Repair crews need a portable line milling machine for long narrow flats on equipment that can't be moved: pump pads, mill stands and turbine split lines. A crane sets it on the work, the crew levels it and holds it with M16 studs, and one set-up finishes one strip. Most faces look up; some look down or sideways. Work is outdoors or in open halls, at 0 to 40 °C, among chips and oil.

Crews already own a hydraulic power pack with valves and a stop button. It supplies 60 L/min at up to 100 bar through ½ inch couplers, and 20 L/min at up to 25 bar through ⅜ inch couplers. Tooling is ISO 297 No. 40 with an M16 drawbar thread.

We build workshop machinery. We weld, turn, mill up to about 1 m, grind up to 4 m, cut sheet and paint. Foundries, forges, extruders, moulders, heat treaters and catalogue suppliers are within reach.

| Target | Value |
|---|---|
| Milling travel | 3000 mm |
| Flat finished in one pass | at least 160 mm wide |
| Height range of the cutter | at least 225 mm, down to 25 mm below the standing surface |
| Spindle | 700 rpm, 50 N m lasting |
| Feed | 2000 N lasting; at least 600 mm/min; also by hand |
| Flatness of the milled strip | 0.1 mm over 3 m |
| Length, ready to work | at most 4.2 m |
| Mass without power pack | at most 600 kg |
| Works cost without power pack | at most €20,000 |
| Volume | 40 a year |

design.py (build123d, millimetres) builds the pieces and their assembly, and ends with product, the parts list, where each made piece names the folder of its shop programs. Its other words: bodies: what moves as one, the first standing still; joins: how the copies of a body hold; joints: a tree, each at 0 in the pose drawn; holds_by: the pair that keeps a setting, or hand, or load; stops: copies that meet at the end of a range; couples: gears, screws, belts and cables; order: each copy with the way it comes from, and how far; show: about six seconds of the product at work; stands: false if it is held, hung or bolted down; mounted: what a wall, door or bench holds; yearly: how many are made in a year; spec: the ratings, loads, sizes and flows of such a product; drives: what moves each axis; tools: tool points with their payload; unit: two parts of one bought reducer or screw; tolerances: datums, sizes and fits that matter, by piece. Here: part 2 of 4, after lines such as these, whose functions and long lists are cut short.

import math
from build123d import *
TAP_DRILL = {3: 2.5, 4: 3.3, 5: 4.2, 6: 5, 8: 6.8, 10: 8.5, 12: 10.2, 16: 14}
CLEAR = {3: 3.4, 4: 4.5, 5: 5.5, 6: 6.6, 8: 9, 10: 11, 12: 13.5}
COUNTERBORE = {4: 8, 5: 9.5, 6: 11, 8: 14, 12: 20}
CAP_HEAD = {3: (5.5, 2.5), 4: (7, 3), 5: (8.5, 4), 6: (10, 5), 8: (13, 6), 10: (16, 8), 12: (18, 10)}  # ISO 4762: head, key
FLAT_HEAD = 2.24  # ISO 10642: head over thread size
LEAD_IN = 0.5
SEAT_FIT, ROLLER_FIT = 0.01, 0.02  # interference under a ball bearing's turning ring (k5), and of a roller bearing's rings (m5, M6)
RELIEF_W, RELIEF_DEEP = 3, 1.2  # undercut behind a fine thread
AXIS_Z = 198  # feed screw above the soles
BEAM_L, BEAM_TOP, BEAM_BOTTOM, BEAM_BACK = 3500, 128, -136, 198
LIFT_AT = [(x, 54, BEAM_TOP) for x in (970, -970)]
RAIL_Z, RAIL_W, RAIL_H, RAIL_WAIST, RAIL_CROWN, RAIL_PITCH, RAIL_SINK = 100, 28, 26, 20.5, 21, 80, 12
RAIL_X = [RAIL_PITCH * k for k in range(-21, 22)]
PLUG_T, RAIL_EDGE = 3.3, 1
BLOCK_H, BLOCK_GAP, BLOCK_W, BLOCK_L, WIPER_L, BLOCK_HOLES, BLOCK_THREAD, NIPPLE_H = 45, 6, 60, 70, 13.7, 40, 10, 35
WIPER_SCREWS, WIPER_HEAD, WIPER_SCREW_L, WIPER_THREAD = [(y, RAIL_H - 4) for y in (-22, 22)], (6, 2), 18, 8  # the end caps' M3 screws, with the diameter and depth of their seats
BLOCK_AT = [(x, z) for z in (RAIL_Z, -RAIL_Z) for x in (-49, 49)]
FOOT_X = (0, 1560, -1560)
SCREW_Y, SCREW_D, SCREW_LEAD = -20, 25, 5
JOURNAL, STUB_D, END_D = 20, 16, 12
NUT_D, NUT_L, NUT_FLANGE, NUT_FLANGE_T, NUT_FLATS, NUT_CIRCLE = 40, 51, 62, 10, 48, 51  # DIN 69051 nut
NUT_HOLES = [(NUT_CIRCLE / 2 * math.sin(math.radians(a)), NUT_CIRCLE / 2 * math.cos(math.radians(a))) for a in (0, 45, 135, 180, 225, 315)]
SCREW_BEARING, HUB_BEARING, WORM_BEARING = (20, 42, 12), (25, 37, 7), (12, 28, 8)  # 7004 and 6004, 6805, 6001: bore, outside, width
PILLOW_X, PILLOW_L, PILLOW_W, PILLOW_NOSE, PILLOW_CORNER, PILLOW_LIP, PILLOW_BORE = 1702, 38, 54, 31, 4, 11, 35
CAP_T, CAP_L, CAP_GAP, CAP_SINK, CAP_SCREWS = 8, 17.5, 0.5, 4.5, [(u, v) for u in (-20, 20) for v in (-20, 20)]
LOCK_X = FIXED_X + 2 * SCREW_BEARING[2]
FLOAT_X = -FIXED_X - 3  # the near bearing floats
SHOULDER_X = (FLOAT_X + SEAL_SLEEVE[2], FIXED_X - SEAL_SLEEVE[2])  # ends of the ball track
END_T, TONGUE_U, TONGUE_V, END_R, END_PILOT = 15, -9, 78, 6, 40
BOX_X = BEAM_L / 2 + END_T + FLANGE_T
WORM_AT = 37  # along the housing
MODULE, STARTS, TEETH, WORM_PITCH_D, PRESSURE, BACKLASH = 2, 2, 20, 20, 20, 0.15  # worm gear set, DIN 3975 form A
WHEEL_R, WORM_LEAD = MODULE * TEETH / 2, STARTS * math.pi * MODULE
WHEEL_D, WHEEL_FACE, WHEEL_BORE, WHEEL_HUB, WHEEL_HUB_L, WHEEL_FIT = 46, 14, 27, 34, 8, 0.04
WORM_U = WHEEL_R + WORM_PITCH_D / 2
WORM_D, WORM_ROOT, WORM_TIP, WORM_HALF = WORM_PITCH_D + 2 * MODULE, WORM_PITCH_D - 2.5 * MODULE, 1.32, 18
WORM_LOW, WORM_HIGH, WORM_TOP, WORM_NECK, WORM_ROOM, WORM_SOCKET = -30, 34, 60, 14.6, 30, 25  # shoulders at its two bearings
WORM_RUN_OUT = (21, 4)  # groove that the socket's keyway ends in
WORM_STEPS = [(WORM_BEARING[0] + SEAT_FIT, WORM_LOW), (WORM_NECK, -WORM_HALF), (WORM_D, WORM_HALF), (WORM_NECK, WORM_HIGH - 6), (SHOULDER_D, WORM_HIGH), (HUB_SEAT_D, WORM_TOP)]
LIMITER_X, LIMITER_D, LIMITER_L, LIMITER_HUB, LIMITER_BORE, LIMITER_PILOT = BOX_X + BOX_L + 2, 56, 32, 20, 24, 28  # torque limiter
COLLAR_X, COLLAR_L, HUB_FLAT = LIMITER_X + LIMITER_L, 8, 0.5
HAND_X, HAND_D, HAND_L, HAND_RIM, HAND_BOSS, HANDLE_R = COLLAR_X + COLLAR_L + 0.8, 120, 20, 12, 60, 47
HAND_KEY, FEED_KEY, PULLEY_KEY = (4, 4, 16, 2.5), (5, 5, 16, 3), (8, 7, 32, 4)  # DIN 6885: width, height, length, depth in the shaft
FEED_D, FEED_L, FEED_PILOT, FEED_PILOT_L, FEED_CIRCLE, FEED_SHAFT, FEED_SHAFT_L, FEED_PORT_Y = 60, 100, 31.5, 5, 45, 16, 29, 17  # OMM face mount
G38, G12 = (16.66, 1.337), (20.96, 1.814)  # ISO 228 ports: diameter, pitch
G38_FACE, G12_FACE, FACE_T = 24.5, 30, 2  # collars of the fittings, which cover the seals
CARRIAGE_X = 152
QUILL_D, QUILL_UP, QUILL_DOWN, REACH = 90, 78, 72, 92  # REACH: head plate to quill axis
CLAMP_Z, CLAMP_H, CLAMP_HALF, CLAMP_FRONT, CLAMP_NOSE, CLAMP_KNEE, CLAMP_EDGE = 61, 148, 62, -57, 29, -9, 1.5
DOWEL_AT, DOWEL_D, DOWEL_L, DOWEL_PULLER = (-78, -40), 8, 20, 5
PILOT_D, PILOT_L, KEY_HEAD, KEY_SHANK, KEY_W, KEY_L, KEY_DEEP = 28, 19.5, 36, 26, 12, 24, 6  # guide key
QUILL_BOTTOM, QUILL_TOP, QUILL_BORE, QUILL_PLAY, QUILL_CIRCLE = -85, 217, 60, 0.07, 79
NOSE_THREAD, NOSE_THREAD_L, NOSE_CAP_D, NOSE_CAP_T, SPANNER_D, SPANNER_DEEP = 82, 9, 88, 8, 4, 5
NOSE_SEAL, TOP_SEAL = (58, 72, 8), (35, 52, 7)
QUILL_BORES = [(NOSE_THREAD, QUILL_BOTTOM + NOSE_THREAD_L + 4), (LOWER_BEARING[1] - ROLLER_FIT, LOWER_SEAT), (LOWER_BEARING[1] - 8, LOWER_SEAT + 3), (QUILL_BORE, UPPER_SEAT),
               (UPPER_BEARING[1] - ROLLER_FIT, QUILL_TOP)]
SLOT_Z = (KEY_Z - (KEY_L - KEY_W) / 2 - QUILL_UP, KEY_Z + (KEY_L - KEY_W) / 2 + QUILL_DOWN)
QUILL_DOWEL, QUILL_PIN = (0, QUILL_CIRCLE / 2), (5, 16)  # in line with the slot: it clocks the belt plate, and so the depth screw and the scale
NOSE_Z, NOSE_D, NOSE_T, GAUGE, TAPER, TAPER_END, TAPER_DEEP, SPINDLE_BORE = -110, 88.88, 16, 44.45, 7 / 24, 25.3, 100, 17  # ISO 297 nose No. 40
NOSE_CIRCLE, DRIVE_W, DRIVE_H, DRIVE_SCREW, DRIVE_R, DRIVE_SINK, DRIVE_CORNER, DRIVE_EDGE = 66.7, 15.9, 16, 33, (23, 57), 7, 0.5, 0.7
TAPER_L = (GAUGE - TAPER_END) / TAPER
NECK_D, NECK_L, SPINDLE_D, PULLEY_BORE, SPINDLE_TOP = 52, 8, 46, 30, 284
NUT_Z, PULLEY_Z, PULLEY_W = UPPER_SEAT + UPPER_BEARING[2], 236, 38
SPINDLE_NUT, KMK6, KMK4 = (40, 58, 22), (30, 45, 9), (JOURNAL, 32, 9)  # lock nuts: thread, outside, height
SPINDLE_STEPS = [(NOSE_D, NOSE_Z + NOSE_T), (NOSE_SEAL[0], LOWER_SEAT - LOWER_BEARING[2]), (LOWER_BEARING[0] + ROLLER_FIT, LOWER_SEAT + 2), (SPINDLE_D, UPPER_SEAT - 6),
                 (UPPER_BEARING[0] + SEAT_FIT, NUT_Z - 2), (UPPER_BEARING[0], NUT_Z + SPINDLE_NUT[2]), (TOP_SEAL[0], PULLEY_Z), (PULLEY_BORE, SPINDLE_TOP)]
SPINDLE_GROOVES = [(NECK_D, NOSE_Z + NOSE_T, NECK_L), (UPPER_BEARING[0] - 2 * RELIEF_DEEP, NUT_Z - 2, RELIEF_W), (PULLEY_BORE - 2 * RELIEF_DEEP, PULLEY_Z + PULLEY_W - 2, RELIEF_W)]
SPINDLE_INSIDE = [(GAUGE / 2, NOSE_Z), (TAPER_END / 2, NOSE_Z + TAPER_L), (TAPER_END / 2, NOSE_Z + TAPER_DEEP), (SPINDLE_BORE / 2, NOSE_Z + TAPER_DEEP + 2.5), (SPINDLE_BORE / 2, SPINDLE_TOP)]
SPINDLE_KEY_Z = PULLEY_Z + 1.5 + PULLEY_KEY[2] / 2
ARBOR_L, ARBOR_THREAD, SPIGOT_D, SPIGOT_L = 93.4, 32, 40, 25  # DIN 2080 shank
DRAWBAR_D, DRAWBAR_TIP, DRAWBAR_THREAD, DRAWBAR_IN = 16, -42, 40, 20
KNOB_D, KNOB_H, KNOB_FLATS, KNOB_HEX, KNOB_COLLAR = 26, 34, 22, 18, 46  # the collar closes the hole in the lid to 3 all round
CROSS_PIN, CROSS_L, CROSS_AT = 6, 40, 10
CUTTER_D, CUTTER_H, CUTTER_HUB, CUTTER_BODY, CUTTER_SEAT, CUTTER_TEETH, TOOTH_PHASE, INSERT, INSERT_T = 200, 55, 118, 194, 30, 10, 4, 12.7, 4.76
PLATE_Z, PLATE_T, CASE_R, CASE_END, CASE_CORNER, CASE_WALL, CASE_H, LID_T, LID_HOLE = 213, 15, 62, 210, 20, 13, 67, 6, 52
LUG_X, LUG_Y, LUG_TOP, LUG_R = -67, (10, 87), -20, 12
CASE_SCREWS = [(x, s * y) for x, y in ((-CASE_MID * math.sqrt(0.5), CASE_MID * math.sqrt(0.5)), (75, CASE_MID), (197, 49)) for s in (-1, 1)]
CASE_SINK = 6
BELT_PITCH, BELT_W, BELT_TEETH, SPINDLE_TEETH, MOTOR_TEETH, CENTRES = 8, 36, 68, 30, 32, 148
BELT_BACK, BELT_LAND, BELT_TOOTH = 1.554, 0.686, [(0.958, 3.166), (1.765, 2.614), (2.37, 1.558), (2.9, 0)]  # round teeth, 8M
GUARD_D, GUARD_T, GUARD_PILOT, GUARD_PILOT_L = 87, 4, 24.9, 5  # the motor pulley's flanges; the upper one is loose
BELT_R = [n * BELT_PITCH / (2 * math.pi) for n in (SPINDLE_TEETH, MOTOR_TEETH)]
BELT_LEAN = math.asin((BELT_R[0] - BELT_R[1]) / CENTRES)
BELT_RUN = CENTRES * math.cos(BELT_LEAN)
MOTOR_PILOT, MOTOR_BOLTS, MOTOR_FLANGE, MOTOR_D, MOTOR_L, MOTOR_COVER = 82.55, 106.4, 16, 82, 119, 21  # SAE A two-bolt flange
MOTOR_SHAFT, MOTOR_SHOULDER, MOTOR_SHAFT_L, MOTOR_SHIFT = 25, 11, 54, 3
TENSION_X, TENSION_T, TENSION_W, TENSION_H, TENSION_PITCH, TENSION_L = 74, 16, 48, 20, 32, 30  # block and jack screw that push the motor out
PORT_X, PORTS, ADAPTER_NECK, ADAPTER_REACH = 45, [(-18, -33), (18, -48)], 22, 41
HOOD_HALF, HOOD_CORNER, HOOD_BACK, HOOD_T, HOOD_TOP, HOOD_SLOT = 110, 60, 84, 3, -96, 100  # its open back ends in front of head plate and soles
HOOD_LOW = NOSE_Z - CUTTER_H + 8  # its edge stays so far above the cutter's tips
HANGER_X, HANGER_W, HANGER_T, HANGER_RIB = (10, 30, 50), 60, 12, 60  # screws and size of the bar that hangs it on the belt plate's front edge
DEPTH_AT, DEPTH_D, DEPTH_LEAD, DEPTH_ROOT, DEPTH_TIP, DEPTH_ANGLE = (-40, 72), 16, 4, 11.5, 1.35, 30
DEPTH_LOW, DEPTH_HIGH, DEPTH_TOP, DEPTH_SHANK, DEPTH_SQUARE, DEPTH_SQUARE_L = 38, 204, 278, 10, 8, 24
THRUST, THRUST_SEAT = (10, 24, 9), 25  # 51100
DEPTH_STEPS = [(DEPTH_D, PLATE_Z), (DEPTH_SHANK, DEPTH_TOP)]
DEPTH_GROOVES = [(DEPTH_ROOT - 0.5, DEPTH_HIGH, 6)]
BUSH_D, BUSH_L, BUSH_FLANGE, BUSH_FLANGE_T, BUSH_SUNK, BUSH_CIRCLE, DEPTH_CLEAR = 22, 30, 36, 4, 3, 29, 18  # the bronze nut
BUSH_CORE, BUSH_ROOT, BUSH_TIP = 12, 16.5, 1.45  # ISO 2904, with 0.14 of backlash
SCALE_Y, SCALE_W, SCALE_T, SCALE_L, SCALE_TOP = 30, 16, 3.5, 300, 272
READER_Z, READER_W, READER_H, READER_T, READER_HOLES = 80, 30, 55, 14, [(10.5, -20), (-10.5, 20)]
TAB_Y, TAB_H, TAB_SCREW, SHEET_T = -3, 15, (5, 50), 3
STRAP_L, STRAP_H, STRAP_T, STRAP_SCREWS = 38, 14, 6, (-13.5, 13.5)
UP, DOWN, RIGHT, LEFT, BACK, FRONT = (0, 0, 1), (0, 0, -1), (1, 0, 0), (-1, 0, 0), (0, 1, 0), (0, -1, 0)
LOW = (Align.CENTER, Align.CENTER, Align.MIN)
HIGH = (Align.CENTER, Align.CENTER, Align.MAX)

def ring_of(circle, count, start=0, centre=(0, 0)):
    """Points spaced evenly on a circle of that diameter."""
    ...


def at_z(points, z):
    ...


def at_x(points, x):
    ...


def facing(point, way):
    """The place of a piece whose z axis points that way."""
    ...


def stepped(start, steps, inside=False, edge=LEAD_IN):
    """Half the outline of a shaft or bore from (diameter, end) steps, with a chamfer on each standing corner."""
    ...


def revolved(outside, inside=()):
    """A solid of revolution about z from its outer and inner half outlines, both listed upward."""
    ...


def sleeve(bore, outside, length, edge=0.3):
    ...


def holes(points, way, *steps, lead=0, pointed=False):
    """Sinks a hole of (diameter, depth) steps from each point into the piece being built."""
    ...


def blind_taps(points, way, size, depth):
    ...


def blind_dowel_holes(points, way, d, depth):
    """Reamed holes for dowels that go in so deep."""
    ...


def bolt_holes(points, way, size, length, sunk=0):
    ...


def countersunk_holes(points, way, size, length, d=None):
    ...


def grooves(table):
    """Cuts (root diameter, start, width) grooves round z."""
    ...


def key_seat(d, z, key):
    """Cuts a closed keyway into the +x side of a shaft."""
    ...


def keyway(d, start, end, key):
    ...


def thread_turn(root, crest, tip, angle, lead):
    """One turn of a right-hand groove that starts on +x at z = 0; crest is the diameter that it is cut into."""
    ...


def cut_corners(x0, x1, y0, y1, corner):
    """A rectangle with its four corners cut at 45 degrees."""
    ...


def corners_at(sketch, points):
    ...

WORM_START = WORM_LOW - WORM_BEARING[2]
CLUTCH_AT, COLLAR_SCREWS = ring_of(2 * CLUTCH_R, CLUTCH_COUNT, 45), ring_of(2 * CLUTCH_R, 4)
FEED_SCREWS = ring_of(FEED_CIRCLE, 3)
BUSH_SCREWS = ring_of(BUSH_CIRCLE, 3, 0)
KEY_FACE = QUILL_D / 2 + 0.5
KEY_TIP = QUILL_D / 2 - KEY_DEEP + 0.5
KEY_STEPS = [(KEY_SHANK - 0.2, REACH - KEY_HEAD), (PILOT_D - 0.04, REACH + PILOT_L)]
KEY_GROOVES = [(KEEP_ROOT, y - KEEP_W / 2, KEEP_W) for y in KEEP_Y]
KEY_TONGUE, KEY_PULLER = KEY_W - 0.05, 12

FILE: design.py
def make_guide_key():
    # Its tongue runs in the quill's slot. Its head is the pivot that carries the clamp while it is indexed: a screw in each groove keeps it
    # in the clamp and in the head plate, and an M8 screw draws it out
    with BuildPart() as key:
        add(revolved(stepped(KEY_FACE, KEY_STEPS)))
        grooves(KEY_GROOVES)
        with BuildSketch(Plane.XY.offset(KEY_TIP)):
            SlotOverall(KEY_L, KEY_TONGUE)
        extrude(amount=KEY_FACE - KEY_TIP)
        blind_taps([(0, 0, REACH + PILOT_L)], DOWN, 8, KEY_PULLER)
    return key.part


# Quill and spindle

QUILL_STEPS = [(QUILL_D - QUILL_PLAY, QUILL_TOP)]  # the chrome takes up 0.03 of the play
QUILL_SCREWS = ring_of(QUILL_CIRCLE, 6)


def make_quill():
    with BuildPart() as quill:
        add(revolved(stepped(QUILL_BOTTOM, QUILL_STEPS), stepped(QUILL_BOTTOM, QUILL_BORES, inside=True)))
        with BuildSketch(Plane.XZ.offset(KEY_DEEP - QUILL_D / 2)):  # slot for the guide key
            with Locations((0, sum(SLOT_Z) / 2)):
                SlotCenterToCenter(SLOT_Z[1] - SLOT_Z[0], KEY_W, rotation=90)
        extrude(amount=-KEY_DEEP, mode=Mode.SUBTRACT)
        blind_taps(at_z(QUILL_SCREWS, QUILL_TOP), DOWN, 6, 11)
        blind_dowel_holes([(*QUILL_DOWEL, QUILL_TOP)], DOWN, QUILL_PIN[0], QUILL_PIN[1] / 2)
    return quill.part


CUTTER_SCREWS = ring_of(NOSE_CIRCLE, 4, 45)
DRIVE_SCREWS = ring_of(2 * DRIVE_SCREW, 2)


def make_spindle():
    with BuildPart() as spindle:
        add(revolved(stepped(NOSE_Z, SPINDLE_STEPS), SPINDLE_INSIDE))
        grooves(SPINDLE_GROOVES)
        with BuildSketch(Plane.YZ):  # seat of the drive keys, round in its corners for the quench
            with Locations((0, NOSE_Z)):
                RectangleRounded(DRIVE_W, DRIVE_H, DRIVE_CORNER)
        extrude(amount=NOSE_D, both=True, mode=Mode.SUBTRACT)
        holes(at_z(CUTTER_SCREWS, NOSE_Z), UP, (12, NOSE_T))
        holes(at_z(DRIVE_SCREWS, NOSE_Z), UP, (6, NOSE_T))
        key_seat(PULLEY_BORE, SPINDLE_KEY_Z, PULLEY_KEY)
    return spindle.part


NOSE_CAP_STEPS = [(NOSE_CAP_D, 0), (NOSE_THREAD, NOSE_THREAD_L)]
NOSE_CAP_BORES = [(NOSE_SEAL[0] + 2, 0), (NOSE_SEAL[1], NOSE_THREAD_L)]
NOSE_CAP_GROOVES = [(NOSE_THREAD - 2 * RELIEF_DEEP, 0, RELIEF_W)]


def make_nose_cap():
    # Set with thread lock, as the drag of its seal tends to undo it
    with BuildPart() as cap:
        add(revolved(stepped(-NOSE_CAP_T, NOSE_CAP_STEPS), stepped(-NOSE_CAP_T, NOSE_CAP_BORES, inside=True)))
        grooves(NOSE_CAP_GROOVES)
        for way in (RIGHT, LEFT):  # for a pin spanner
            holes([(-way[0] * NOSE_CAP_D / 2, 0, -NOSE_CAP_T / 2)], way, (SPANNER_D, SPANNER_DEEP), pointed=True)
    return cap.part


DRIVE_OUTLINE = cut_corners(*DRIVE_R, 0.02 - DRIVE_W / 2, DRIVE_W / 2 - 0.02, 1.5)


def make_drive_key():
    with BuildPart() as key:
        with BuildSketch():
            Polygon(*DRIVE_OUTLINE, align=None)
        extrude(amount=DRIVE_H / 2, both=True)
        chamfer(key.edges().group_by(Axis.Z)[-1], DRIVE_EDGE)
        bolt_holes([(DRIVE_SCREW, 0, -DRIVE_H / 2)], UP, 6, DRIVE_H, DRIVE_SINK)
    return key.part


DRAWBAR_STEPS = [(DRAWBAR_D, SPINDLE_TOP + DRAWBAR_IN)]


def make_drawbar():
    # M16 at both ends: the thread in its head carries the pull, and the cross pin only the spanner's torque
    with BuildPart() as bar:
        add(revolved(stepped(DRAWBAR_TIP, DRAWBAR_STEPS, edge=1)))
        holes([(-DRAWBAR_D / 2, 0, SPINDLE_TOP + CROSS_AT)], RIGHT, (CROSS_PIN, DRAWBAR_D))
    return bar.part


KNOB_STEPS = [(KNOB_COLLAR, KNOB_H - KNOB_HEX), (KNOB_D, KNOB_H)]
KNOB_THREAD, KNOB_CORE = DRAWBAR_IN + 3, DRAWBAR_IN + 6.5


def make_drawbar_head():
    with BuildPart() as head:
        add(revolved(stepped(0, KNOB_STEPS)))
        with BuildSketch(Plane.XY.offset(KNOB_H)):
            Circle(KNOB_D)
            RegularPolygon(KNOB_FLATS / 2, 6, major_radius=False, mode=Mode.SUBTRACT)
        extrude(amount=-KNOB_HEX, mode=Mode.SUBTRACT)
        holes([(0, 0, 0)], UP, (DRAWBAR_D, KNOB_THREAD), (TAP_DRILL[DRAWBAR_D], KNOB_CORE), lead=LEAD_IN, pointed=True)
        holes([(-KNOB_COLLAR / 2, 0, CROSS_AT)], RIGHT, (CROSS_PIN, KNOB_COLLAR))
    return head.part


# Belt drive

def case_outline(inset=0):
    r = CASE_R - inset
    with BuildSketch() as outline:
        Rectangle(CASE_END - inset, 2 * r, align=(Align.MIN, Align.CENTER))
        fillet(outline.vertices().group_by(Axis.X)[-1], CASE_CORNER)
        Circle(r)
    return outline.sketch


def belt_plate_outline():
    knees = [(-CASE_R, 0), (LUG_TOP + LUG_Y[1] - CASE_R, CASE_R)]
    with BuildSketch() as outline:
        add(case_outline())
        Polygon((0, 0), knees[1], (LUG_TOP, LUG_Y[1]), (LUG_X, LUG_Y[1]), (LUG_X, LUG_Y[0]), knees[0], align=None)
        fillet(corners_at(outline, knees), LUG_R)
    return outline.sketch


MOTOR_TAPS = [(CENTRES, y) for y in (-MOTOR_BOLTS / 2, MOTOR_BOLTS / 2)]
TENSION_SCREWS = [(0, y) for y in (-TENSION_PITCH / 2, TENSION_PITCH / 2)]
TENSION_TAPS = [(TENSION_X, y) for _, y in TENSION_SCREWS]
STRAP_TAPS = [(LUG_X, SCALE_Y + y, PLATE_T / 2) for y in STRAP_SCREWS]
QUILL_SUNK, MOTOR_SLOT, DEPTH_GUIDE = QUILL_TOP - PLATE_Z, MOTOR_PILOT + 0.15, DEPTH_SHANK + 0.1


def make_belt_plate():
    with BuildPart() as plate:
        extrude(belt_plate_outline(), amount=PLATE_T)
        holes([(0, 0, 0)], UP, (QUILL_D, QUILL_SUNK), (TOP_SEAL[0] + 4, PLATE_T), lead=LEAD_IN)
        holes([(0, 0, PLATE_T)], DOWN, (TOP_SEAL[1], TOP_SEAL[2] + 0.3), lead=LEAD_IN)
        with BuildSketch():  # the motor shifts in this slot to tension the belt
            with Locations((CENTRES, 0)):
                SlotCenterToCenter(MOTOR_SHIFT, MOTOR_SLOT)
        extrude(amount=PLATE_T, mode=Mode.SUBTRACT)
        holes(at_z(MOTOR_TAPS, 0), UP, (10, PLATE_T))
        holes(at_z(TENSION_TAPS, 0), UP, (8, PLATE_T))
        holes([(*QUILL_DOWEL, 0)], UP, (QUILL_PIN[0], PLATE_T))
        bolt_holes(at_z(QUILL_SCREWS, 0), UP, 6, PLATE_T)
        bolt_holes(at_z(CASE_SCREWS, 0), UP, 5, PLATE_T, CASE_SINK)
        holes([(*DEPTH_AT, 0)], UP, (THRUST_SEAT, THRUST[2]), (DEPTH_GUIDE, PLATE_T))
        blind_taps(STRAP_TAPS, RIGHT, 4, 8)
        blind_taps([(x, -CASE_R, PLATE_T / 2) for x in HANGER_X], BACK, 6, 10)
    return plate.part


TENSION_MOUTH = (TENSION_T / 2, 0, -TENSION_H / 2)


def make_tension_block():
    # Under the belt plate; the head of its screw pushes on the motor's flange
    with BuildPart() as block:
        Box(TENSION_T, TENSION_W, TENSION_H, align=HIGH)
        bolt_holes(at_z(TENSION_SCREWS, 0), DOWN, 8, TENSION_H)
        holes([TENSION_MOUTH], LEFT, (8, TENSION_T))
    return block.part


GUARD_STEPS = [(GUARD_PILOT, 0), (GUARD_D, GUARD_T)]


def make_pulley_flange():
    # It keeps the motor's pulley on its shaft and the belt on the pulley; without it the slackened belt lifts off both pulleys
    with BuildPart() as flange:
        add(revolved(stepped(-GUARD_PILOT_L, GUARD_STEPS)))
        Hole(CLEAR[8] / 2)
    return flange.part


def make_belt_housing():
    with BuildPart() as housing:
        extrude(case_outline(), amount=CASE_H)
        extrude(case_outline(CASE_WALL), amount=CASE_H, mode=Mode.SUBTRACT)
        blind_taps(at_z(CASE_SCREWS, 0), UP, 5, 13)
        blind_taps(at_z(CASE_SCREWS, CASE_H), DOWN, 4, 12)
    return housing.part


LID_EDGE = 1


def make_belt_lid():
    with BuildPart() as lid:
        extrude(case_outline(), amount=LID_T)
        chamfer(lid.edges().group_by(Axis.Z)[-1], LID_EDGE)
        chamfer(lid.edges().group_by(Axis.Z)[0], LEAD_IN)
        Hole(LID_HOLE / 2)
        countersunk_holes(at_z(CASE_SCREWS, LID_T), DOWN, 4, LID_T)
    return lid.part


# Cutter guard

HANGER_FACE = -CASE_R - HANGER_T
HANGER_HOLES = [(x, HANGER_FACE, PLATE_Z + PLATE_T / 2) for x in HANGER_X]


def hood_outline(inset=0):
    half, corner = HOOD_HALF - inset, HOOD_CORNER - (2 - math.sqrt(2)) * inset
    side = [(-half, HOOD_BACK), (-half, corner - half), (corner - half, -half)]
    return side + [(-x, y) for x, y in reversed(side)]


def make_cutter_guard():
    # Bent sheet, welded to a bar and a rib. It hangs on the belt plate and so follows the cutter; its slot lets it slide on from the front
    with BuildPart() as guard:
        for inset, top, mode in ((0, HOOD_TOP, Mode.ADD), (HOOD_T, HOOD_TOP - HOOD_T, Mode.SUBTRACT)):
            with BuildSketch(Plane.XY.offset(HOOD_LOW)):
                Polygon(*hood_outline(inset), align=None)
            extrude(amount=top - HOOD_LOW, mode=mode)
        with BuildSketch(Plane.XY.offset(HOOD_TOP)):
            with Locations((0, HOOD_BACK)):
                SlotCenterToCenter(2 * HOOD_BACK, HOOD_SLOT, rotation=90)
        extrude(amount=-HOOD_T, mode=Mode.SUBTRACT)
        with Locations((HANGER_X[1], -CASE_R, HOOD_TOP)):
            Box(HANGER_W, HANGER_T, PLATE_Z + PLATE_T - HOOD_TOP, align=(Align.CENTER, Align.MAX, Align.MIN))
        with BuildSketch(Plane.YZ.offset(HANGER_X[1])):
            Polygon((HOOD_T - HOOD_HALF, HOOD_TOP), (HANGER_FACE, HOOD_TOP), (HANGER_FACE, HOOD_TOP + HANGER_RIB), align=None)
        extrude(amount=HOOD_T, both=True)
        bolt_holes(HANGER_HOLES, BACK, 6, HANGER_T)
    return guard.part


# Depth feed and scale

def make_depth_screw():
    groove = thread_turn(DEPTH_ROOT, DEPTH_D, DEPTH_TIP, DEPTH_ANGLE, DEPTH_LEAD)
    with BuildPart() as screw:
        add(revolved(stepped(DEPTH_LOW, DEPTH_STEPS)))
        grooves(DEPTH_GROOVES)
        for k in range(-1, math.ceil((DEPTH_HIGH - DEPTH_LOW) / DEPTH_LEAD)):
            add(Pos(0, 0, DEPTH_LOW + (k + 0.25) * DEPTH_LEAD) * Rot(0, 0, 90) * groove, mode=Mode.SUBTRACT)
        with BuildSketch(Plane.XY.offset(DEPTH_TOP)):  # square for the crank
            Circle(DEPTH_D)
            Rectangle(DEPTH_SQUARE, DEPTH_SQUARE, mode=Mode.SUBTRACT)
        extrude(amount=-DEPTH_SQUARE_L, mode=Mode.SUBTRACT)
    return screw.part


BUSH_STEPS = [(BUSH_D - 0.04, 0), (BUSH_FLANGE, BUSH_FLANGE_T)]


def make_depth_nut():
    groove = thread_turn(BUSH_ROOT, BUSH_CORE, BUSH_TIP, DEPTH_ANGLE, DEPTH_LEAD)
    with BuildPart() as nut:
        add(revolved(stepped(-BUSH_L, BUSH_STEPS)))
        Hole(BUSH_CORE / 2)
        for k in range(-BUSH_L // DEPTH_LEAD - 1, BUSH_FLANGE_T // DEPTH_LEAD + 1):
            add(Pos(0, 0, (k + 0.25) * DEPTH_LEAD) * Rot(0, 0, 90) * groove, mode=Mode.SUBTRACT)
        bolt_holes(at_z(BUSH_SCREWS, 0), UP, 3, BUSH_FLANGE_T)
    return nut.part


STRAP_GAP, STRAP_GROOVE = 0.15, SCALE_W + 0.2


def make_scale_clamp():
    # Its feet stand just off the belt plate, so that the screws squeeze the scale
    with BuildPart() as strap:
        with Locations((0, 0, STRAP_GAP)):
            Box(STRAP_L, STRAP_H, STRAP_T - STRAP_GAP, align=LOW)
        Box(STRAP_GROOVE, STRAP_H, SCALE_T, align=LOW, mode=Mode.SUBTRACT)
        bolt_holes([(x, 0, 0) for x in STRAP_SCREWS], UP, 4, STRAP_T)
    return strap.part


READER_SCREWS = [(SCALE_Y - x, READER_Z + y) for x, y in READER_HOLES]


def scale_bracket_outline():
    low, y0, y1 = TAB_SCREW[1] - TAB_H / 2, SCALE_Y - READER_W / 2, SCALE_Y + READER_W / 2
    with BuildSketch() as outline:
        Polygon((TAB_Y, low), (y0 + 6, low), (y1, READER_Z - READER_H / 2), (y1, READER_Z + READER_H / 2), (y0, READER_Z + READER_H / 2), (y0, low + TAB_H), (TAB_Y, low + TAB_H), align=None)
        fillet(outline.vertices(), 3)
    return outline.sketch


def make_scale_bracket():
    with BuildPart() as bracket:
        extrude(scale_bracket_outline(), amount=SHEET_T)
        bolt_holes([(*TAB_SCREW, 0)], UP, 4, SHEET_T)
        countersunk_holes(at_z(READER_SCREWS, SHEET_T), DOWN, 3, SHEET_T)
    return bracket.part


# Bought units

def hexagon(flats, start, end, mode=Mode.ADD):
    with BuildSketch(Plane.XY.offset(start)) as section:
        RegularPolygon(flats / 2, 6, major_radius=False)
    extrude(section.sketch, amount=end - start, mode=mode)


def rail_bar(length, play=0):
    w, waist, h = RAIL_W / 2 + play, RAIL_WAIST / 2 + play, RAIL_H
    side = [(w - RAIL_EDGE, -play), (w, RAIL_EDGE), (w, 0.45 * h), (waist, 0.58 * h), (waist, 0.68 * h), (w, 0.8 * h), (w, 0.87 * h + play), (RAIL_CROWN / 2 + play, h + play)]
    with BuildPart() as bar:
        with BuildSketch(Plane.YZ):
            Polygon(*side, *[(-y, z) for y, z in reversed(side)], align=None)
        extrude(amount=length / 2, both=True)
    return bar.part


def make_rail():
    with BuildPart() as rail:
        add(rail_bar(BEAM_L))
        bolt_holes([(x, 0, RAIL_H) for x in RAIL_X], DOWN, 8, RAIL_H, RAIL_SINK)
    return rail.part


def make_rail_plug():
    return revolved([(COUNTERBORE[8] / 2 - 0.4, -PLUG_T), (COUNTERBORE[8] / 2, 0.8 - PLUG_T), (COUNTERBORE[8] / 2, 0)])


def make_runner_block():
    with BuildPart() as block:
        with Locations((0, 0, BLOCK_H)):
            Box(BLOCK_L, BLOCK_W, BLOCK_H - BLOCK_GAP, align=HIGH)
        chamfer(block.edges().filter_by(Axis.X).group_by(Axis.Z)[-1], 1)
        add(rail_bar(BLOCK_L, 0.05), mode=Mode.SUBTRACT)
        holes(at_z(ring_of(BLOCK_HOLES * math.sqrt(2), 4, 45), BLOCK_H), DOWN, (8, BLOCK_THREAD + 1))
        for side in (1, -1):
            holes(at_x(WIPER_SCREWS, side * BLOCK_L / 2), (-side, 0, 0), (3, WIPER_THREAD))
    return block.part


def make_block_seals():
    # Both end caps, and the two bottom seals that run between them
    face = BLOCK_L / 2 + WIPER_L
    with BuildPart() as seals:
        with Locations((0, 0, BLOCK_GAP - 1)):
            Box(2 * face, BLOCK_W - 1, BLOCK_H - BLOCK_GAP, align=LOW)
        chamfer(seals.edges().filter_by(Axis.X).group_by(Axis.Z)[-1], 3)
        with Locations((0, 0, BLOCK_GAP)):
            Box(BLOCK_L, BLOCK_W, BLOCK_H, align=LOW, mode=Mode.SUBTRACT)
        add(rail_bar(2 * face, 0.05), mode=Mode.SUBTRACT)
        holes([(face, 0, NIPPLE_H)], LEFT, (6, 7))
        for x, way in ((face, LEFT), (-face, RIGHT)):  # their screws
            holes(at_x(WIPER_SCREWS, x), way, WIPER_HEAD, (CLEAR[3], WIPER_L))
    return seals.part


def make_wiper_screw():
    head, high = WIPER_HEAD
    with BuildPart() as screw:
        add(revolved([(1.5, -WIPER_SCREW_L), (1.5, 0), (head / 2 - 0.1, 0), (head / 2 - 0.1, high / 2), (head / 3, high)]))
        hexagon(2, high / 2, high, Mode.SUBTRACT)
    return screw.part


NIPPLE_HEAD, NIPPLE_THREAD = [(3, 0), (2.45, 1.4), (2.45, 2.8), (3.25, 3.8), (3.25, 4.9), (1.6, 7.5)], 5.5  # DIN 71412


def make_grease_nipple(angled=False):
    flats, height, knee = (9, 12.5, 8) if angled else (7, 3, 3)
    foot, tip = facing((flats / 2, 0, knee), RIGHT) if angled else Pos(0, 0, knee), NIPPLE_HEAD[-1][1]
    with BuildPart() as nipple:
        add(revolved([(2.4, -NIPPLE_THREAD), (3, 0.6 - NIPPLE_THREAD), (3, 0)]))
        with BuildSketch():
            RegularPolygon(flats / 2, 6, major_radius=False, rotation=30)
        extrude(amount=height)
        with Locations(foot):
            add(revolved(NIPPLE_HEAD))
        with Locations(foot * Pos(0, 0, tip)):
            Cylinder(1, 1, mode=Mode.SUBTRACT)
        with Locations(foot * Pos(0, 0, tip - 0.9)):  # the ball that closes it
            Sphere(0.9)
        holes([(0, 0, -NIPPLE_THREAD)], UP, (2.5, NIPPLE_THREAD + knee))
    return nipple.part


LIFT_EYE, LIFT_WIRE, LINK_L, LINK_W, LIFT_STUD = 34, 10, 54, 34, 24


def make_lifting_point():
    with BuildPart() as point:
        add(revolved(stepped(-LIFT_STUD, [(16, 0), (28, 9), (35, 19)], edge=1.5)))
        hexagon(32, 0, 9)
        with Locations((0, 0, LIFT_EYE)):
            Torus(11.5, 5.3, rotation=(90, 0, 0))
    return point.part


def make_lifting_link():
    with BuildPart() as link:
        with BuildSketch(mode=Mode.PRIVATE) as path:
            with Locations((LINK_L / 2, 0)):
                SlotOverall(LINK_L, LINK_W)
        with BuildSketch(Plane.YZ.offset(LINK_L / 2)):
            with Locations((LINK_W / 2, 0)):
                Circle(LIFT_WIRE / 2)
        sweep(path=path.sketch.face().outer_wire())
    return link.part


SCREW_END, HAND_KEY_X = HAND_X + HAND_L - 0.5, HAND_X + HAND_L / 2 - 0.5
CLIP_X, CLIP_T = FLOAT_X - SCREW_BEARING[2], 1.2
TRACK_X, TRACK_W, TRACK_DEEP = range(int(SHOULDER_X[0]) + SCREW_LEAD, int(SHOULDER_X[1]) - 2, SCREW_LEAD), 3.2, 1.5


def make_ball_screw():
    # Rolled, with its ends machined to order; the ball track is drawn as one ring a lead
    track = [(SCREW_D / 2 - deep, z + dz) for z in TRACK_X for deep, dz in ((0, -TRACK_W / 2), (TRACK_DEEP, 0), (0, TRACK_W / 2))]
    outline = stepped(FLOAT_X - 16, [(JOURNAL + SEAT_FIT, SHOULDER_X[0]), (SCREW_D, SHOULDER_X[1]), (JOURNAL, BEAM_L / 2), (STUB_D, HAND_X), (END_D, SCREW_END)])
    with BuildPart() as screw:
        add(revolved(sorted(outline + track, key=lambda point: point[1])))
        grooves([(JOURNAL - 1, CLIP_X - CLIP_T - 0.1, CLIP_T + 0.1), (JOURNAL - 1.4, LOCK_X - 1, 2)])
        key_seat(END_D, HAND_KEY_X, HAND_KEY)
        holes([(0, 0, SCREW_END)], DOWN, (5, 21))
    return screw.part


LUBE_TURN = 22.5  # the nut's lubrication hole, from the top toward the beam
LUBE_WAY = (math.sin(math.radians(LUBE_TURN)), math.cos(math.radians(LUBE_TURN)), 0)
LUBE_AT, LUBE_IN = (NUT_FLANGE / 2 * LUBE_WAY[0], NUT_FLANGE / 2 * LUBE_WAY[1], NUT_FLANGE_T / 2), tuple(-c for c in LUBE_WAY)


def make_ball_nut():
    with BuildPart() as nut:
        Cylinder(NUT_FLANGE / 2, NUT_FLANGE_T, align=LOW)
        Box(NUT_FLATS, NUT_FLANGE, NUT_FLANGE_T, align=LOW, mode=Mode.INTERSECT)
        add(revolved(stepped(NUT_FLANGE_T - NUT_L, [(NUT_D - 0.02, 1)], edge=0.8)))
        Hole(SCREW_D / 2 + 0.05)
        bolt_holes(at_z(NUT_HOLES, 0), UP, 6, NUT_FLANGE_T)
        holes([LUBE_AT], LUBE_IN, (6, 8), (3, NUT_FLANGE / 2))
    return nut.part


def make_worm():
    # Two starts, right hand; its head takes the motor's shaft
    groove = thread_turn(WORM_ROOT, WORM_D, WORM_TIP, 2 * PRESSURE, WORM_LEAD)
    floor = WORM_TOP - WORM_SOCKET
    with BuildPart() as threaded:
        add(revolved(stepped(WORM_START, WORM_STEPS[:4])))
        for k in range(-2 * STARTS, 2 * STARTS):
            add(Pos(0, 0, (k - 0.5) * WORM_LEAD / STARTS) * Rot(0, 0, -90) * groove, mode=Mode.SUBTRACT)
    with BuildPart() as worm:
        add(revolved(stepped(WORM_START, WORM_STEPS)))
        with Locations((0, 0, WORM_START)):
            Cylinder(WORM_D, WORM_HALF - WORM_START + 2, align=LOW, mode=Mode.SUBTRACT)
        add(threaded.part)
        holes([(0, 0, WORM_TOP)], DOWN, (FEED_SHAFT, WORM_SOCKET), lead=LEAD_IN, pointed=True)
        holes([(0, 0, floor)], UP, WORM_RUN_OUT)
        keyway(FEED_SHAFT, floor + WORM_RUN_OUT[1], WORM_TOP, FEED_KEY)
    return worm.part


def gap_edge(r, z, side):
    """The point at that radius and height to which one flank of the worm sweeps out the wheel's gap on +x."""
    angles = []
    for step in range(-80, 81):
        turn = math.radians(step / 2)
        across = WORM_U - r * math.cos(turn)
        out = math.hypot(across, z)
        if out <= WORM_U - WHEEL_R + 1.25 * MODULE + 1e-6:
            half = math.pi * MODULE / 4 + BACKLASH / 2 - (out - WORM_PITCH_D / 2) * math.tan(math.radians(PRESSURE))
            flank = WORM_LEAD * math.atan2(z, across) / math.tau + side * half
            angles.append(turn + (flank - r * math.sin(turn)) / WHEEL_R)
    angle = max(angles) if side > 0 else min(angles)
    return r * math.cos(angle), r * math.sin(angle)


def make_worm_wheel():
    # Throated, and hobbed with the worm's own form, so that it bears along a line
    with BuildPart() as gap:
        for z in [WHEEL_FACE * k / 5 for k in range(-3, 4)]:
            root = WORM_U - math.sqrt((WORM_PITCH_D / 2 + 1.25 * MODULE) ** 2 - z ** 2)
            radii = [root + (WHEEL_D / 2 + 0.5 - root) * share for share in (0, 0.05, 0.15, 0.3, 0.5, 0.75, 1)]
            with BuildSketch(Plane.XY.offset(z)):
                with BuildLine():
                    left, right = [Spline(*[gap_edge(r, z, side) for r in radii]) for side in (1, -1)]
                    Line(left @ 0, right @ 0)
                    Line(left @ 1, right @ 1)
                make_face()
        loft()
    with BuildPart() as wheel:
        add(revolved(stepped(-WHEEL_FACE / 2, [(WHEEL_D, WHEEL_FACE / 2), (WHEEL_HUB, WHEEL_FACE / 2 + WHEEL_HUB_L)]),
                     stepped(-WHEEL_FACE / 2, [(WHEEL_BORE, WHEEL_FACE / 2 + WHEEL_HUB_L)], inside=True)))
        Torus(WORM_U, WORM_PITCH_D / 2 - MODULE, mode=Mode.SUBTRACT)
        with PolarLocations(0, TEETH):
            add(gap.part, mode=Mode.SUBTRACT)
    return wheel.part


def make_limiter_hub():
    # With its adjusting nut; balls, disc springs and the flange's bearing are left out
    with BuildPart() as hub:
        add(sleeve(LIMITER_BORE, LIMITER_D, LIMITER_HUB, LEAD_IN))
        grooves([(LIMITER_D - 3, 4, 1)])
        holes([(LIMITER_D / 2, 0, LIMITER_HUB / 2)], LEFT, (6, LIMITER_D / 2))
    return hub.part


def make_limiter_flange():
    with BuildPart() as flange:
        add(revolved(stepped(LIMITER_HUB, [(LIMITER_D, LIMITER_L), (LIMITER_PILOT, LIMITER_L + 2)])))
        Hole(LIMITER_BORE / 2 + 0.5)
        holes(at_z(COLLAR_SCREWS, LIMITER_L), DOWN, (4, 10))
    return flange.part


def race_split(size):
    return size[0] + 0.32 * (size[1] - size[0])


def make_inner_ring(size):
    # Balls, cage and seals are left out of both rings
    return revolved([(race_split(size) / 2, 0), (race_split(size) / 2, size[2])], stepped(0, [(size[0], size[2])], inside=True, edge=0.4))


def make_outer_ring(size):
    return revolved(stepped(0, [(size[1], size[2])], edge=0.3), [(race_split(size) / 2 + 0.04, 0), (race_split(size) / 2 + 0.04, size[2])])


def make_circlip():
    with BuildPart() as clip:
        with BuildSketch():
            with Locations((0, 0.5)):
                Circle(JOURNAL / 2 + 1.6)
            with Locations((0, -JOURNAL / 2 - 1)):
                RectangleRounded(11, 5, 1.5)
            Circle(JOURNAL / 2 - 0.5, mode=Mode.SUBTRACT)
            Rectangle(3.6, JOURNAL, align=(Align.CENTER, Align.MAX), mode=Mode.SUBTRACT)
        extrude(amount=CLIP_T)
    return clip.part


def make_bore_circlip(clip):
    groove, thickness, width, lugs, gap = clip
    with BuildPart() as ring:
        with BuildSketch():
            Circle(groove / 2)
            with Locations((0, -0.2 * width)):
                Circle(groove / 2 - 0.8 * width, mode=Mode.SUBTRACT)
            with Locations((0, -groove / 2)):
                RectangleRounded(gap + 8, 2 * lugs, 1.5)
            Circle(groove / 2, mode=Mode.INTERSECT)
            Rectangle(gap, groove, align=(Align.CENTER, Align.MAX), mode=Mode.SUBTRACT)
        extrude(amount=thickness)
    return ring.part


FEED_KEY_Z = -FEED_SHAFT_L + 3 + FEED_KEY[2] / 2


def make_feed_motor():
    with BuildPart() as motor:
        add(revolved(stepped(-FEED_PILOT_L, [(FEED_PILOT - 0.04, 0), (FEED_D - 4, 52), (FEED_D, FEED_L)], edge=0.8)))
        grooves([(FEED_D - 1.5, z, 1) for z in (62, 76)])
        holes([(0, 0, -FEED_PILOT_L)], UP, (FEED_SHAFT + 0.1, 15), (24.1, 40))
        holes(at_z(FEED_SCREWS, 0), UP, (6, 11))
        holes([(0, y, FEED_L) for y in (-FEED_PORT_Y, FEED_PORT_Y)], DOWN, (G38[0], 13), (9, 25))
    return motor.part


def make_feed_motor_shaft():
    with BuildPart() as shaft:
        add(revolved(stepped(-FEED_SHAFT_L, [(FEED_SHAFT - 0.02, 10.05), (24, 34.95)])))
        key_seat(FEED_SHAFT, FEED_KEY_Z, FEED_KEY)
    return shaft.part


def make_bonded_ring(seal):
    _, outside, thickness, steel, _ = seal
    return make_washer(steel, outside, thickness)


def make_bonded_lip(seal):
    # Drawn free, into the two faces that squeeze it
    bore, _, t, steel, lip = seal
    r, w = bore / 2, steel / 2 - 0.01
    half = [(r, 0.3 * t), (r + 0.25 * (w - r), -lip), (r + 0.5 * (w - r), -lip), (w, 0)]
    return revolved(half[1:] + [(x, t - z) for x, z in half[:0:-1]], [half[0], (r, t - half[0][1])])


SWIVEL_H = 36

def make_swivel_adapter():
    with BuildPart() as adapter:
        add(revolved(stepped(-11, [(G38[0], 0), (G38_FACE, FACE_T), (20, SWIVEL_H - FACE_T), (G38_FACE, SWIVEL_H)], edge=0.3)))
        for start, end in ((FACE_T, 10), (18, SWIVEL_H - FACE_T)):
            hexagon(22, start, end)
        holes([(0, 0, SWIVEL_H)], DOWN, (G38[0], 12), (9, SWIVEL_H + 11))
    return adapter.part


def make_elbow_coupler():
    with BuildPart() as elbow:
        add(revolved(stepped(-12, [(G38[0], 0), (21, 31)], edge=1.5)))
        Cylinder(G38_FACE / 2, FACE_T, align=LOW)
        with Locations(facing((0, 0, 18), RIGHT)):
            add(revolved(stepped(-12, [(23, 14), (19, 24), (27, 46), (19, 60)], edge=1.5)))
        holes([(0, 0, -12)], UP, (9, 32))
        holes([(60, 0, 18)], LEFT, (8, 62))
    return elbow.part


PLUNGER_THREAD, PLUNGER_PIN, PLUNGER_HEX, PLUNGER_TRAVEL = 20, 6, 7, 6


def make_plunger_body():
    with BuildPart() as body:
        add(revolved(stepped(-PLUNGER_THREAD, [(12, 1)], edge=0.9)))
        hexagon(14, 0, PLUNGER_HEX)
        Hole(PLUNGER_PIN / 2 + 0.03)
    return body.part


def make_plunger_knob():
    pin, tip, low = PLUNGER_PIN / 2, -PLUNGER_THREAD - PLUNGER_TRAVEL, PLUNGER_HEX
    return revolved([(pin - 0.5, tip), (pin, tip + 0.5), (pin, low), (7.7, low), (8, low + 8), (12.5, low + 14), (12.5, low + 18), (9, low + 22.5), (4, low + 24)])


FOLD_Z, FOLD_PIN, FOLD_SLOT = 12, 4, 7  # the handle folds away, so that it catches nothing under power feed


def make_handle_base():
    with BuildPart() as base:
        add(revolved(stepped(-11, [(8, 0), (16, FOLD_Z + 7)])))
        with Locations((0, 0, FOLD_Z - 6)):
            Box(20, FOLD_SLOT, 20, align=LOW, mode=Mode.SUBTRACT)
        with Locations((0, 0, FOLD_Z)):
            Cylinder(FOLD_PIN / 2, 2 * FOLD_SLOT, rotation=(90, 0, 0))
    return base.part


def make_handle_grip():
    with BuildPart() as grip:
        with BuildSketch(Plane.XZ):
            SlotCenterPoint((6, FOLD_Z), (0, FOLD_Z), 10)
            with Locations((0, FOLD_Z)):
                Circle(FOLD_PIN / 2 + 0.04, mode=Mode.SUBTRACT)
        extrude(amount=FOLD_SLOT / 2 - 0.04, both=True)
        with Locations(facing((0, 0, FOLD_Z), RIGHT)):
            add(revolved([(7, 10), (7, 18), (10, 46), (10, 54), (7, 60)]))
    return grip.part


def taper_rollers(size):
    """Lean of the rollers, half their own taper, the height where the cones meet, and from there to their middle."""
    bore, outside, width, _, roller, _ = size
    middle, lean = (bore + outside) / 4, math.radians(12.5)
    reach = middle / math.sin(lean)
    return lean, math.atan(roller / 2 / reach), 0.47 * width - reach * math.cos(lean), reach


def make_bearing_cup(size):
    lean, half, apex, _ = taper_rollers(size)
    return revolved(stepped(0, [(size[1], size[3])], edge=0.8), [(0.04 + (z - apex) * math.tan(lean + half), z) for z in (0, size[3])])


def make_bearing_cone(size):
    # The caged rollers are drawn as one with it
    bore, _, width, _, roller, count = size
    lean, half, apex, reach = taper_rollers(size)
    low, high, length = 0.13 * width, 0.81 * width, 0.68 * width
    small, large = [(z - apex) * math.tan(lean - half) + 0.3 for z in (low, high)]
    with BuildPart() as cone:
        add(revolved([(small + 0.6, 0), (small + 0.6, low), (small, low), (large, high), (large + 2, high), (large + 2, width)], stepped(0, [(bore, width)], inside=True, edge=0.8)))
        with Locations(*[Rot(0, 0, 360 * k / count) * Pos(0, 0, apex) * Rot(0, math.degrees(lean), 0) * Pos(0, 0, reach) for k in range(count)]):
            Cone((reach - length / 2) * math.tan(half), (reach + length / 2) * math.tan(half), length)
    return cone.part


def make_shaft_seal(size):
    r, outside, w = size[0] / 2, size[1] / 2, size[2]
    lip = [(0.22, 0), (0.205, 0.28), (0, 0.72), (0.23, 0.95), (0.36, 0.88), (0.36, 0.56), (0.27, 0.42), (0.3, 0.28)]
    return revolved([(outside - 0.5, 0), (outside, 0.1 * w), (outside, 0.9 * w), (outside - 0.5, w)], [*[(r + a * w, b * w) for a, b in lip], (outside - 2, 0.28 * w), (outside - 2, w)])


def make_slotted_nut(size):
    thread, outside, height = size
    with BuildPart() as nut:
        add(revolved([(outside / 2 - 3.5, 0), (outside / 2, 2), (outside / 2, height)], stepped(0, [(thread, height)], inside=True)))
        with PolarLocations(outside / 2, 4):
            Box(5, 6, 2 * height, mode=Mode.SUBTRACT)
    return nut.part


def make_spindle_nut():
    # Set with a face spanner, and locked by four screws that squeeze its two halves onto the thread: all from above, in the quill's mouth; the screws are drawn as one with it
    thread, outside, height = SPINDLE_NUT
    circle = (thread + outside) / 2 + 1
    with BuildPart() as nut:
        add(sleeve(thread, outside, height, LEAD_IN))
        grooves([(thread + 4, height / 2 - 1, 2)])
        holes(at_z(ring_of(circle, 4), height), DOWN, (4, 6))
        holes(at_z(ring_of(circle, 4, 45), height), DOWN, (6.5, 0.5), (3, 3))
    return nut.part


PULLEY_HUB = PULLEY_Z - PLATE_Z - MOTOR_SHOULDER


def make_pulley(teeth, bore, hub=0):
    # Only the motor's has a hub and a flange
    tip = teeth * BELT_PITCH / (2 * math.pi) - BELT_LAND
    with BuildPart() as pulley:
        with BuildSketch():
            Circle(tip - 0.02)
            with PolarLocations(tip, teeth):
                SlotOverall(7.2, 6.3, mode=Mode.SUBTRACT)
        extrude(amount=PULLEY_W)
        if hub:
            Cylinder(GUARD_D / 2, 2, align=HIGH)
            Cylinder(20, hub, align=HIGH)
        holes([(0, 0, -hub)], UP, (bore, PULLEY_W + hub), lead=LEAD_IN)
        keyway(bore, -hub, PULLEY_W, PULLEY_KEY)
    return pulley.part


def belt_point(s, h):
    """The point that lies s along the belt, clockwise from the spindle pulley's back, and h outside the pitch line."""
    (r1, r2), a = BELT_R, BELT_LEAN
    if s < BELT_RUN:
        return (r1 + h) * math.sin(a) + s * math.cos(a), (r1 + h) * math.cos(a) - s * math.sin(a)
    s -= BELT_RUN
    if s < r2 * (math.pi - 2 * a):
        t = math.pi / 2 - a - s / r2
        return CENTRES + (r2 + h) * math.cos(t), (r2 + h) * math.sin(t)
    s -= r2 * (math.pi - 2 * a)
    if s < BELT_RUN:
        return CENTRES + (r2 + h) * math.sin(a) - s * math.cos(a), -(r2 + h) * math.cos(a) - s * math.sin(a)
    t = a - math.pi / 2 - (s - BELT_RUN) / r1
    return (r1 + h) * math.cos(t), (r1 + h) * math.sin(t)


def make_timing_belt():
    half = [(u, -BELT_LAND - deep) for u, deep in BELT_TOOTH]
    tooth = [(-u, h) for u, h in reversed(half)] + half
    (x1, y1), (x2, y2) = belt_point(0, BELT_BACK), belt_point(BELT_RUN, BELT_BACK)
    with BuildPart() as belt:
        with BuildSketch():
            with BuildLine():
                Line((x1, y1), (x2, y2))
                ThreePointArc((x2, y2), (CENTRES + BELT_R[1] + BELT_BACK, 0), (x2, -y2))
                Line((x2, -y2), (x1, -y1))
                ThreePointArc((x1, -y1), (-BELT_R[0] - BELT_BACK, 0), (x1, y1))
            make_face()
            Polygon(*reversed([belt_point((k + 0.5) * BELT_PITCH + u, h) for k in range(BELT_TEETH) for u, h in tooth]), align=None, mode=Mode.SUBTRACT)
        extrude(amount=BELT_W / 2, both=True)
    return belt.part


COVER_BOLTS = ring_of(61, 7, 10)
MOTOR_KEY_Z = MOTOR_SHAFT_L - 4 - PULLEY_KEY[2] / 2


def make_spindle_motor():
    with BuildPart() as motor:
        with BuildSketch():
            Polygon((0, -MOTOR_BOLTS / 2 - 18), (62, 0), (0, MOTOR_BOLTS / 2 + 18), (-62, 0), align=None)
            with Locations((0, 0)):
                SlotCenterToCenter(MOTOR_BOLTS, 2 * PORT_X, rotation=90, mode=Mode.INTERSECT)
            SlotCenterToCenter(MOTOR_BOLTS, 24, rotation=90)
            Circle(MOTOR_BOLTS / 2 + 12, mode=Mode.INTERSECT)
        extrude(amount=-MOTOR_FLANGE)
        add(revolved(stepped(MOTOR_COVER - MOTOR_L, [(MOTOR_D, -1)], edge=1)))
        add(revolved(stepped(-1, [(MOTOR_PILOT, 6)])))
        with BuildSketch(Plane.YZ):  # port boss
            with Locations((0, -37)):
                RectangleRounded(66, 56, 10)
        extrude(amount=PORT_X)
        holes([(0, 0, 6)], DOWN, (32.1, 50))
        holes(at_x(PORTS, PORT_X), LEFT, (G12[0], 15), (12, 22))
        bolt_holes([(0, y, 0) for _, y in MOTOR_TAPS], DOWN, 12, MOTOR_FLANGE)
        with BuildSketch(Plane.XY.offset(-MOTOR_L)):  # tie bolts
            with Locations(*COVER_BOLTS):
                RegularPolygon(6, 6, major_radius=False)
        extrude(amount=-8)
        with Locations(*at_z(COVER_BOLTS, -MOTOR_L)):
            Cylinder(4, MOTOR_COVER, align=LOW)
    return motor.part


def make_spindle_motor_cover():
    with BuildPart() as cover:
        add(revolved(stepped(-MOTOR_L, [(MOTOR_D - 5, MOTOR_COVER - MOTOR_L)], edge=1)))
        grooves([(MOTOR_D - 6.5, 8 - MOTOR_L, 0.8)])
        holes(at_z(COVER_BOLTS, -MOTOR_L), UP, (8.1, MOTOR_COVER))
    return cover.part


def make_spindle_motor_shaft():
    with BuildPart() as shaft:
        add(revolved(stepped(0.05 - 44, [(32, MOTOR_SHOULDER), (MOTOR_SHAFT, MOTOR_SHAFT_L)])))
        key_seat(MOTOR_SHAFT, MOTOR_KEY_Z, PULLEY_KEY)
        holes([(0, 0, MOTOR_SHAFT_L)], DOWN, (8, 18))
    return shaft.part


PORT_STUD = 15


def make_port_adapter(reach):
    with BuildPart() as adapter:
        add(revolved(stepped(-PORT_STUD, [(G12[0], 0), (G12_FACE, FACE_T), (26, ADAPTER_NECK), (G12_FACE, reach), (G12[0], reach + PORT_STUD)], edge=0.3)))
        hexagon(27, FACE_T, ADAPTER_NECK - 2)
        Hole(6)
    return adapter.part


def make_coupler_socket():
    with BuildPart() as socket:
        add(revolved(stepped(0, [(34, 6), (46, 24), (41, 28), (44, 54)], edge=1.5)))
        holes([(0, 0, 0)], UP, (G12[0], 15), (12, 54))
        holes([(0, 0, 54)], DOWN, (29, 22), lead=1)
    return socket.part


def make_coupler_plug():
    with BuildPart() as plug:
        add(revolved(stepped(0, [(26, 22), (24, 28), (20.5, 32), (24, 36), (20.5, 48)])))
        hexagon(27, FACE_T, 20)
        Cylinder(G12_FACE / 2, FACE_T, align=LOW)
        holes([(0, 0, 0)], UP, (G12[0], 15), (12, 48))
    return plug.part


def make_dust_cap_strap():
    with BuildPart() as strap:
        with BuildSketch():
            Circle(G12_FACE / 2 + 3.5)
            with Locations((0, -20)):
                Rectangle(5, 8)
            with Locations((0, -36)):
                Circle(14.5)
                Circle(10.7, mode=Mode.SUBTRACT)
            Circle(G12_FACE / 2 - 0.3, mode=Mode.SUBTRACT)
        extrude(amount=4)
    return strap.part


def make_centring_arbor():
    with BuildPart() as arbor:
        add(revolved([(SPIGOT_D / 2 - 1, -SPIGOT_L), (SPIGOT_D / 2 - 0.01, 1 - SPIGOT_L), (SPIGOT_D / 2 - 0.01, 1), (GAUGE / 2 - TAPER / 2, 1),
                      (TAPER_END / 2, TAPER_L), (TAPER_END / 2 - 0.3, TAPER_L + 1), (TAPER_END / 2 - 0.3, ARBOR_L)]))
        holes([(0, 0, ARBOR_L)], DOWN, (DRAWBAR_D, ARBOR_THREAD))
    return arbor.part


INSERT_HALF = INSERT / math.sqrt(2)
INSERT_PLACES = [Rot(0, 0, TOOTH_PHASE + 360 * k / CUTTER_TEETH) * Pos(CUTTER_D / 2 - INSERT_HALF, 0, INSERT_HALF - CUTTER_H) * Rot(-90, 0, 0) for k in range(CUTTER_TEETH)]


def insert_blank():
    with BuildPart() as blank:
        with BuildSketch():
            Rectangle(INSERT, INSERT, rotation=45)
        extrude(amount=INSERT_T, taper=20)
    return blank.part


def make_insert():
    with BuildPart() as insert:
        add(insert_blank())
        holes([(0, 0, 0)], UP, (5.5, 0.6), (2.5, 2.5))  # its clamp screw
    return insert.part


def make_face_mill():
    rim, hub = CUTTER_BODY / 2, CUTTER_HUB / 2
    with BuildPart() as mill:
        add(revolved([(rim - 4, 3 - CUTTER_H), (rim, 7 - CUTTER_H), (rim, -38), (hub + 3, -13), (hub, -12), (hub, -2), (hub - 2, 0)],
                     [(52, 3 - CUTTER_H), (45, -CUTTER_SEAT), (SPIGOT_D / 2, -CUTTER_SEAT), (SPIGOT_D / 2, 0)]))
        with BuildSketch():  # chip gullets
            with PolarLocations(0, CUTTER_TEETH, TOOTH_PHASE):
                Polygon((rim - 16, 0), (rim - 11, -48), (rim + 8, -48), (rim + 8, 0), align=None)
        extrude(amount=-CUTTER_H, mode=Mode.SUBTRACT)
        with Locations(*INSERT_PLACES):
            add(insert_blank(), mode=Mode.SUBTRACT)
        Box(CUTTER_HUB + 4, DRIVE_W + 0.2, DRIVE_H / 2 + 1, align=HIGH, mode=Mode.SUBTRACT)
        bolt_holes(at_z(CUTTER_SCREWS, 0), DOWN, 12, CUTTER_SEAT)
    return mill.part


RACE_T, BALL_D = 3.2, 4.76


def make_thrust_housing_washer():
    # The caged balls are drawn as one with it
    with BuildPart() as washer:
        add(sleeve(THRUST[0] + 1, THRUST[1], RACE_T))
        with Locations(*at_z(ring_of((THRUST[0] + THRUST[1]) / 2, 10), THRUST[2] / 2)):
            Sphere(BALL_D / 2)
    return washer.part


def make_thrust_shaft_washer():
    with BuildPart() as washer:
        with Locations((0, 0, THRUST[2] - RACE_T)):
            add(sleeve(THRUST[0], THRUST[1] - 0.2, RACE_T))
        with Locations((0, 0, THRUST[2] / 2)):
            Torus((THRUST[0] + THRUST[1]) / 4, BALL_D / 2 + 0.02, mode=Mode.SUBTRACT)
    return washer.part


def make_scale_bar():
    with BuildPart() as bar:
        with Locations((0, SCALE_TOP - SCALE_L / 2, 0)):
            Box(SCALE_W, SCALE_L, SCALE_T, align=LOW)
        fillet(bar.edges().filter_by(Axis.Z), 3)
    return bar.part


READER_BACK = LUG_X + CLAMP_HALF + SHEET_T  # from the bar's back


def make_scale_reader():
    with BuildPart() as reader:
        with BuildSketch(Plane.XY.offset(READER_BACK)):
            RectangleRounded(READER_W, READER_H, 4)
        extrude(amount=READER_T)
        chamfer(reader.edges().group_by(Axis.Z)[-1], 1.5)
        with Locations((0, 0, -0.05)):
            Box(SCALE_W + 0.1, READER_H, SCALE_T + 0.1, align=LOW, mode=Mode.SUBTRACT)
        with Locations((2, -6, READER_BACK + READER_T)):  # display
            Box(13, 30, 0.8, align=HIGH, mode=Mode.SUBTRACT)
        with Locations(*[(-9, y, READER_BACK + READER_T) for y in (-16, -6, 4)]):  # buttons
            Cylinder(2.2, 1, align=LOW)
        holes([(0, 18, READER_BACK + READER_T)], DOWN, (14, 0.5))  # battery lid
        holes(at_z(READER_HOLES, READER_BACK), UP, (3, 5))
    return reader.part


# Standard fasteners

def make_cap_screw(size, length):
    head, key = CAP_HEAD[size]
    with BuildPart() as screw:
        add(revolved([(0.4 * size, -length), (size / 2, 0.1 * size - length), (size / 2, 0), (head / 2, 0), (head / 2, 0.9 * size), (head / 2 - 0.1 * size, size)]))
        hexagon(key, 0.45 * size, size, Mode.SUBTRACT)
    return screw.part


def make_countersunk_screw(size, length):
    head = FLAT_HEAD * size / 2
    with BuildPart() as screw:
        add(revolved([(0.4 * size, -length), (size / 2, 0.1 * size - length), (size / 2, size / 2 - head), (head, 0)]))
        hexagon(0.625 * size, -0.4 * size, 0, Mode.SUBTRACT)
    return screw.part


def make_set_screw(size, length):
    with BuildPart() as screw:
        add(revolved([(size / 2 - 0.6, -length), (size / 2, 0.6 - length), (size / 2, 0)]))
        hexagon(size / 2, -0.39 * length, 0, Mode.SUBTRACT)
    return screw.part


def make_washer(bore, outside, thickness):
    with BuildPart() as washer:
        Cylinder(outside / 2, thickness, align=LOW)
        Hole(bore / 2)
    return washer.part


def make_hexagon_bolt(size, length, flats, height):
    with BuildPart() as bolt:
        add(revolved([(0.4 * size, -length), (size / 2, 0.1 * size - length), (size / 2, 0)]))
        hexagon(flats, 0, height)
    return bolt.part


def make_hexagon_nut(size, flats, height):
    with BuildPart() as nut:
        hexagon(flats, 0, height)
        Hole(size / 2)
    return nut.part


def make_lock_nut():
    with BuildPart() as nut:
        hexagon(16, 0, 8.4)
        add(revolved([(7.5, 0), (7.5, 10.3), (6.4, 11.4)]))
        Hole(DEPTH_SHANK / 2)
    return nut.part


def make_dowel(d, length):
    return revolved(stepped(0, [(d, length)], edge=d / 10))


def make_pull_dowel():
    with BuildPart() as dowel:
        add(make_dowel(DOWEL_D + SEAT_FIT, DOWEL_L))  # m6
        blind_taps([(0, 0, 0)], UP, DOWEL_PULLER, DOWEL_D)
    return dowel.part


def make_key(key):
    with BuildPart() as bar:
        with BuildSketch():
            SlotOverall(key[2], key[0])
        extrude(amount=key[1])
        chamfer(bar.edges().filter_by(Plane.XY), 0.25)
    return bar.part


# Places

FLIP = Rot(180, 0, 0)
SITE = Rot(0, 0, 90)  # the bed lies along y; RIGHT, BACK and the others are as the operator sees them, facing the rails
BED = SITE * Pos(0, 0, AXIS_Z)
FEET = [SITE * Pos(x, 0, 0) for x in FOOT_X]
RAILS = [BED * Pos(0, 0, z) * Rot(90, 0, 0) for z in (RAIL_Z, -RAIL_Z)]
BLOCKS = [BED * Pos(CARRIAGE_X + x, 0, z) * Rot(90, 0, 0) * Rot(0, 0, 0 if x > 0 else 180) for x, z in BLOCK_AT]
LIFTS = [BED * Pos(*point) * Rot(0, 0, -56) for point in LIFT_AT]
ALONG = BED * Location(Plane(origin=(0, SCREW_Y, 0), x_dir=BACK, z_dir=RIGHT))
PILLOWS = [ALONG * turn * Pos(0, 0, PILLOW_X) for turn in (Pos(), FLIP)]
END_PLATES = [ALONG * Pos(0, 0, x) for x in (BEAM_L / 2, -BEAM_L / 2 - END_T)]
CAP = ALONG * Pos(0, 0, PILLOW_X + PILLOW_L + CAP_GAP)
WHEEL, LIMITER, COLLAR, HAND = [ALONG * Pos(0, 0, x) for x in (BOX_X + WORM_AT, LIMITER_X, COLLAR_X, HAND_X)]
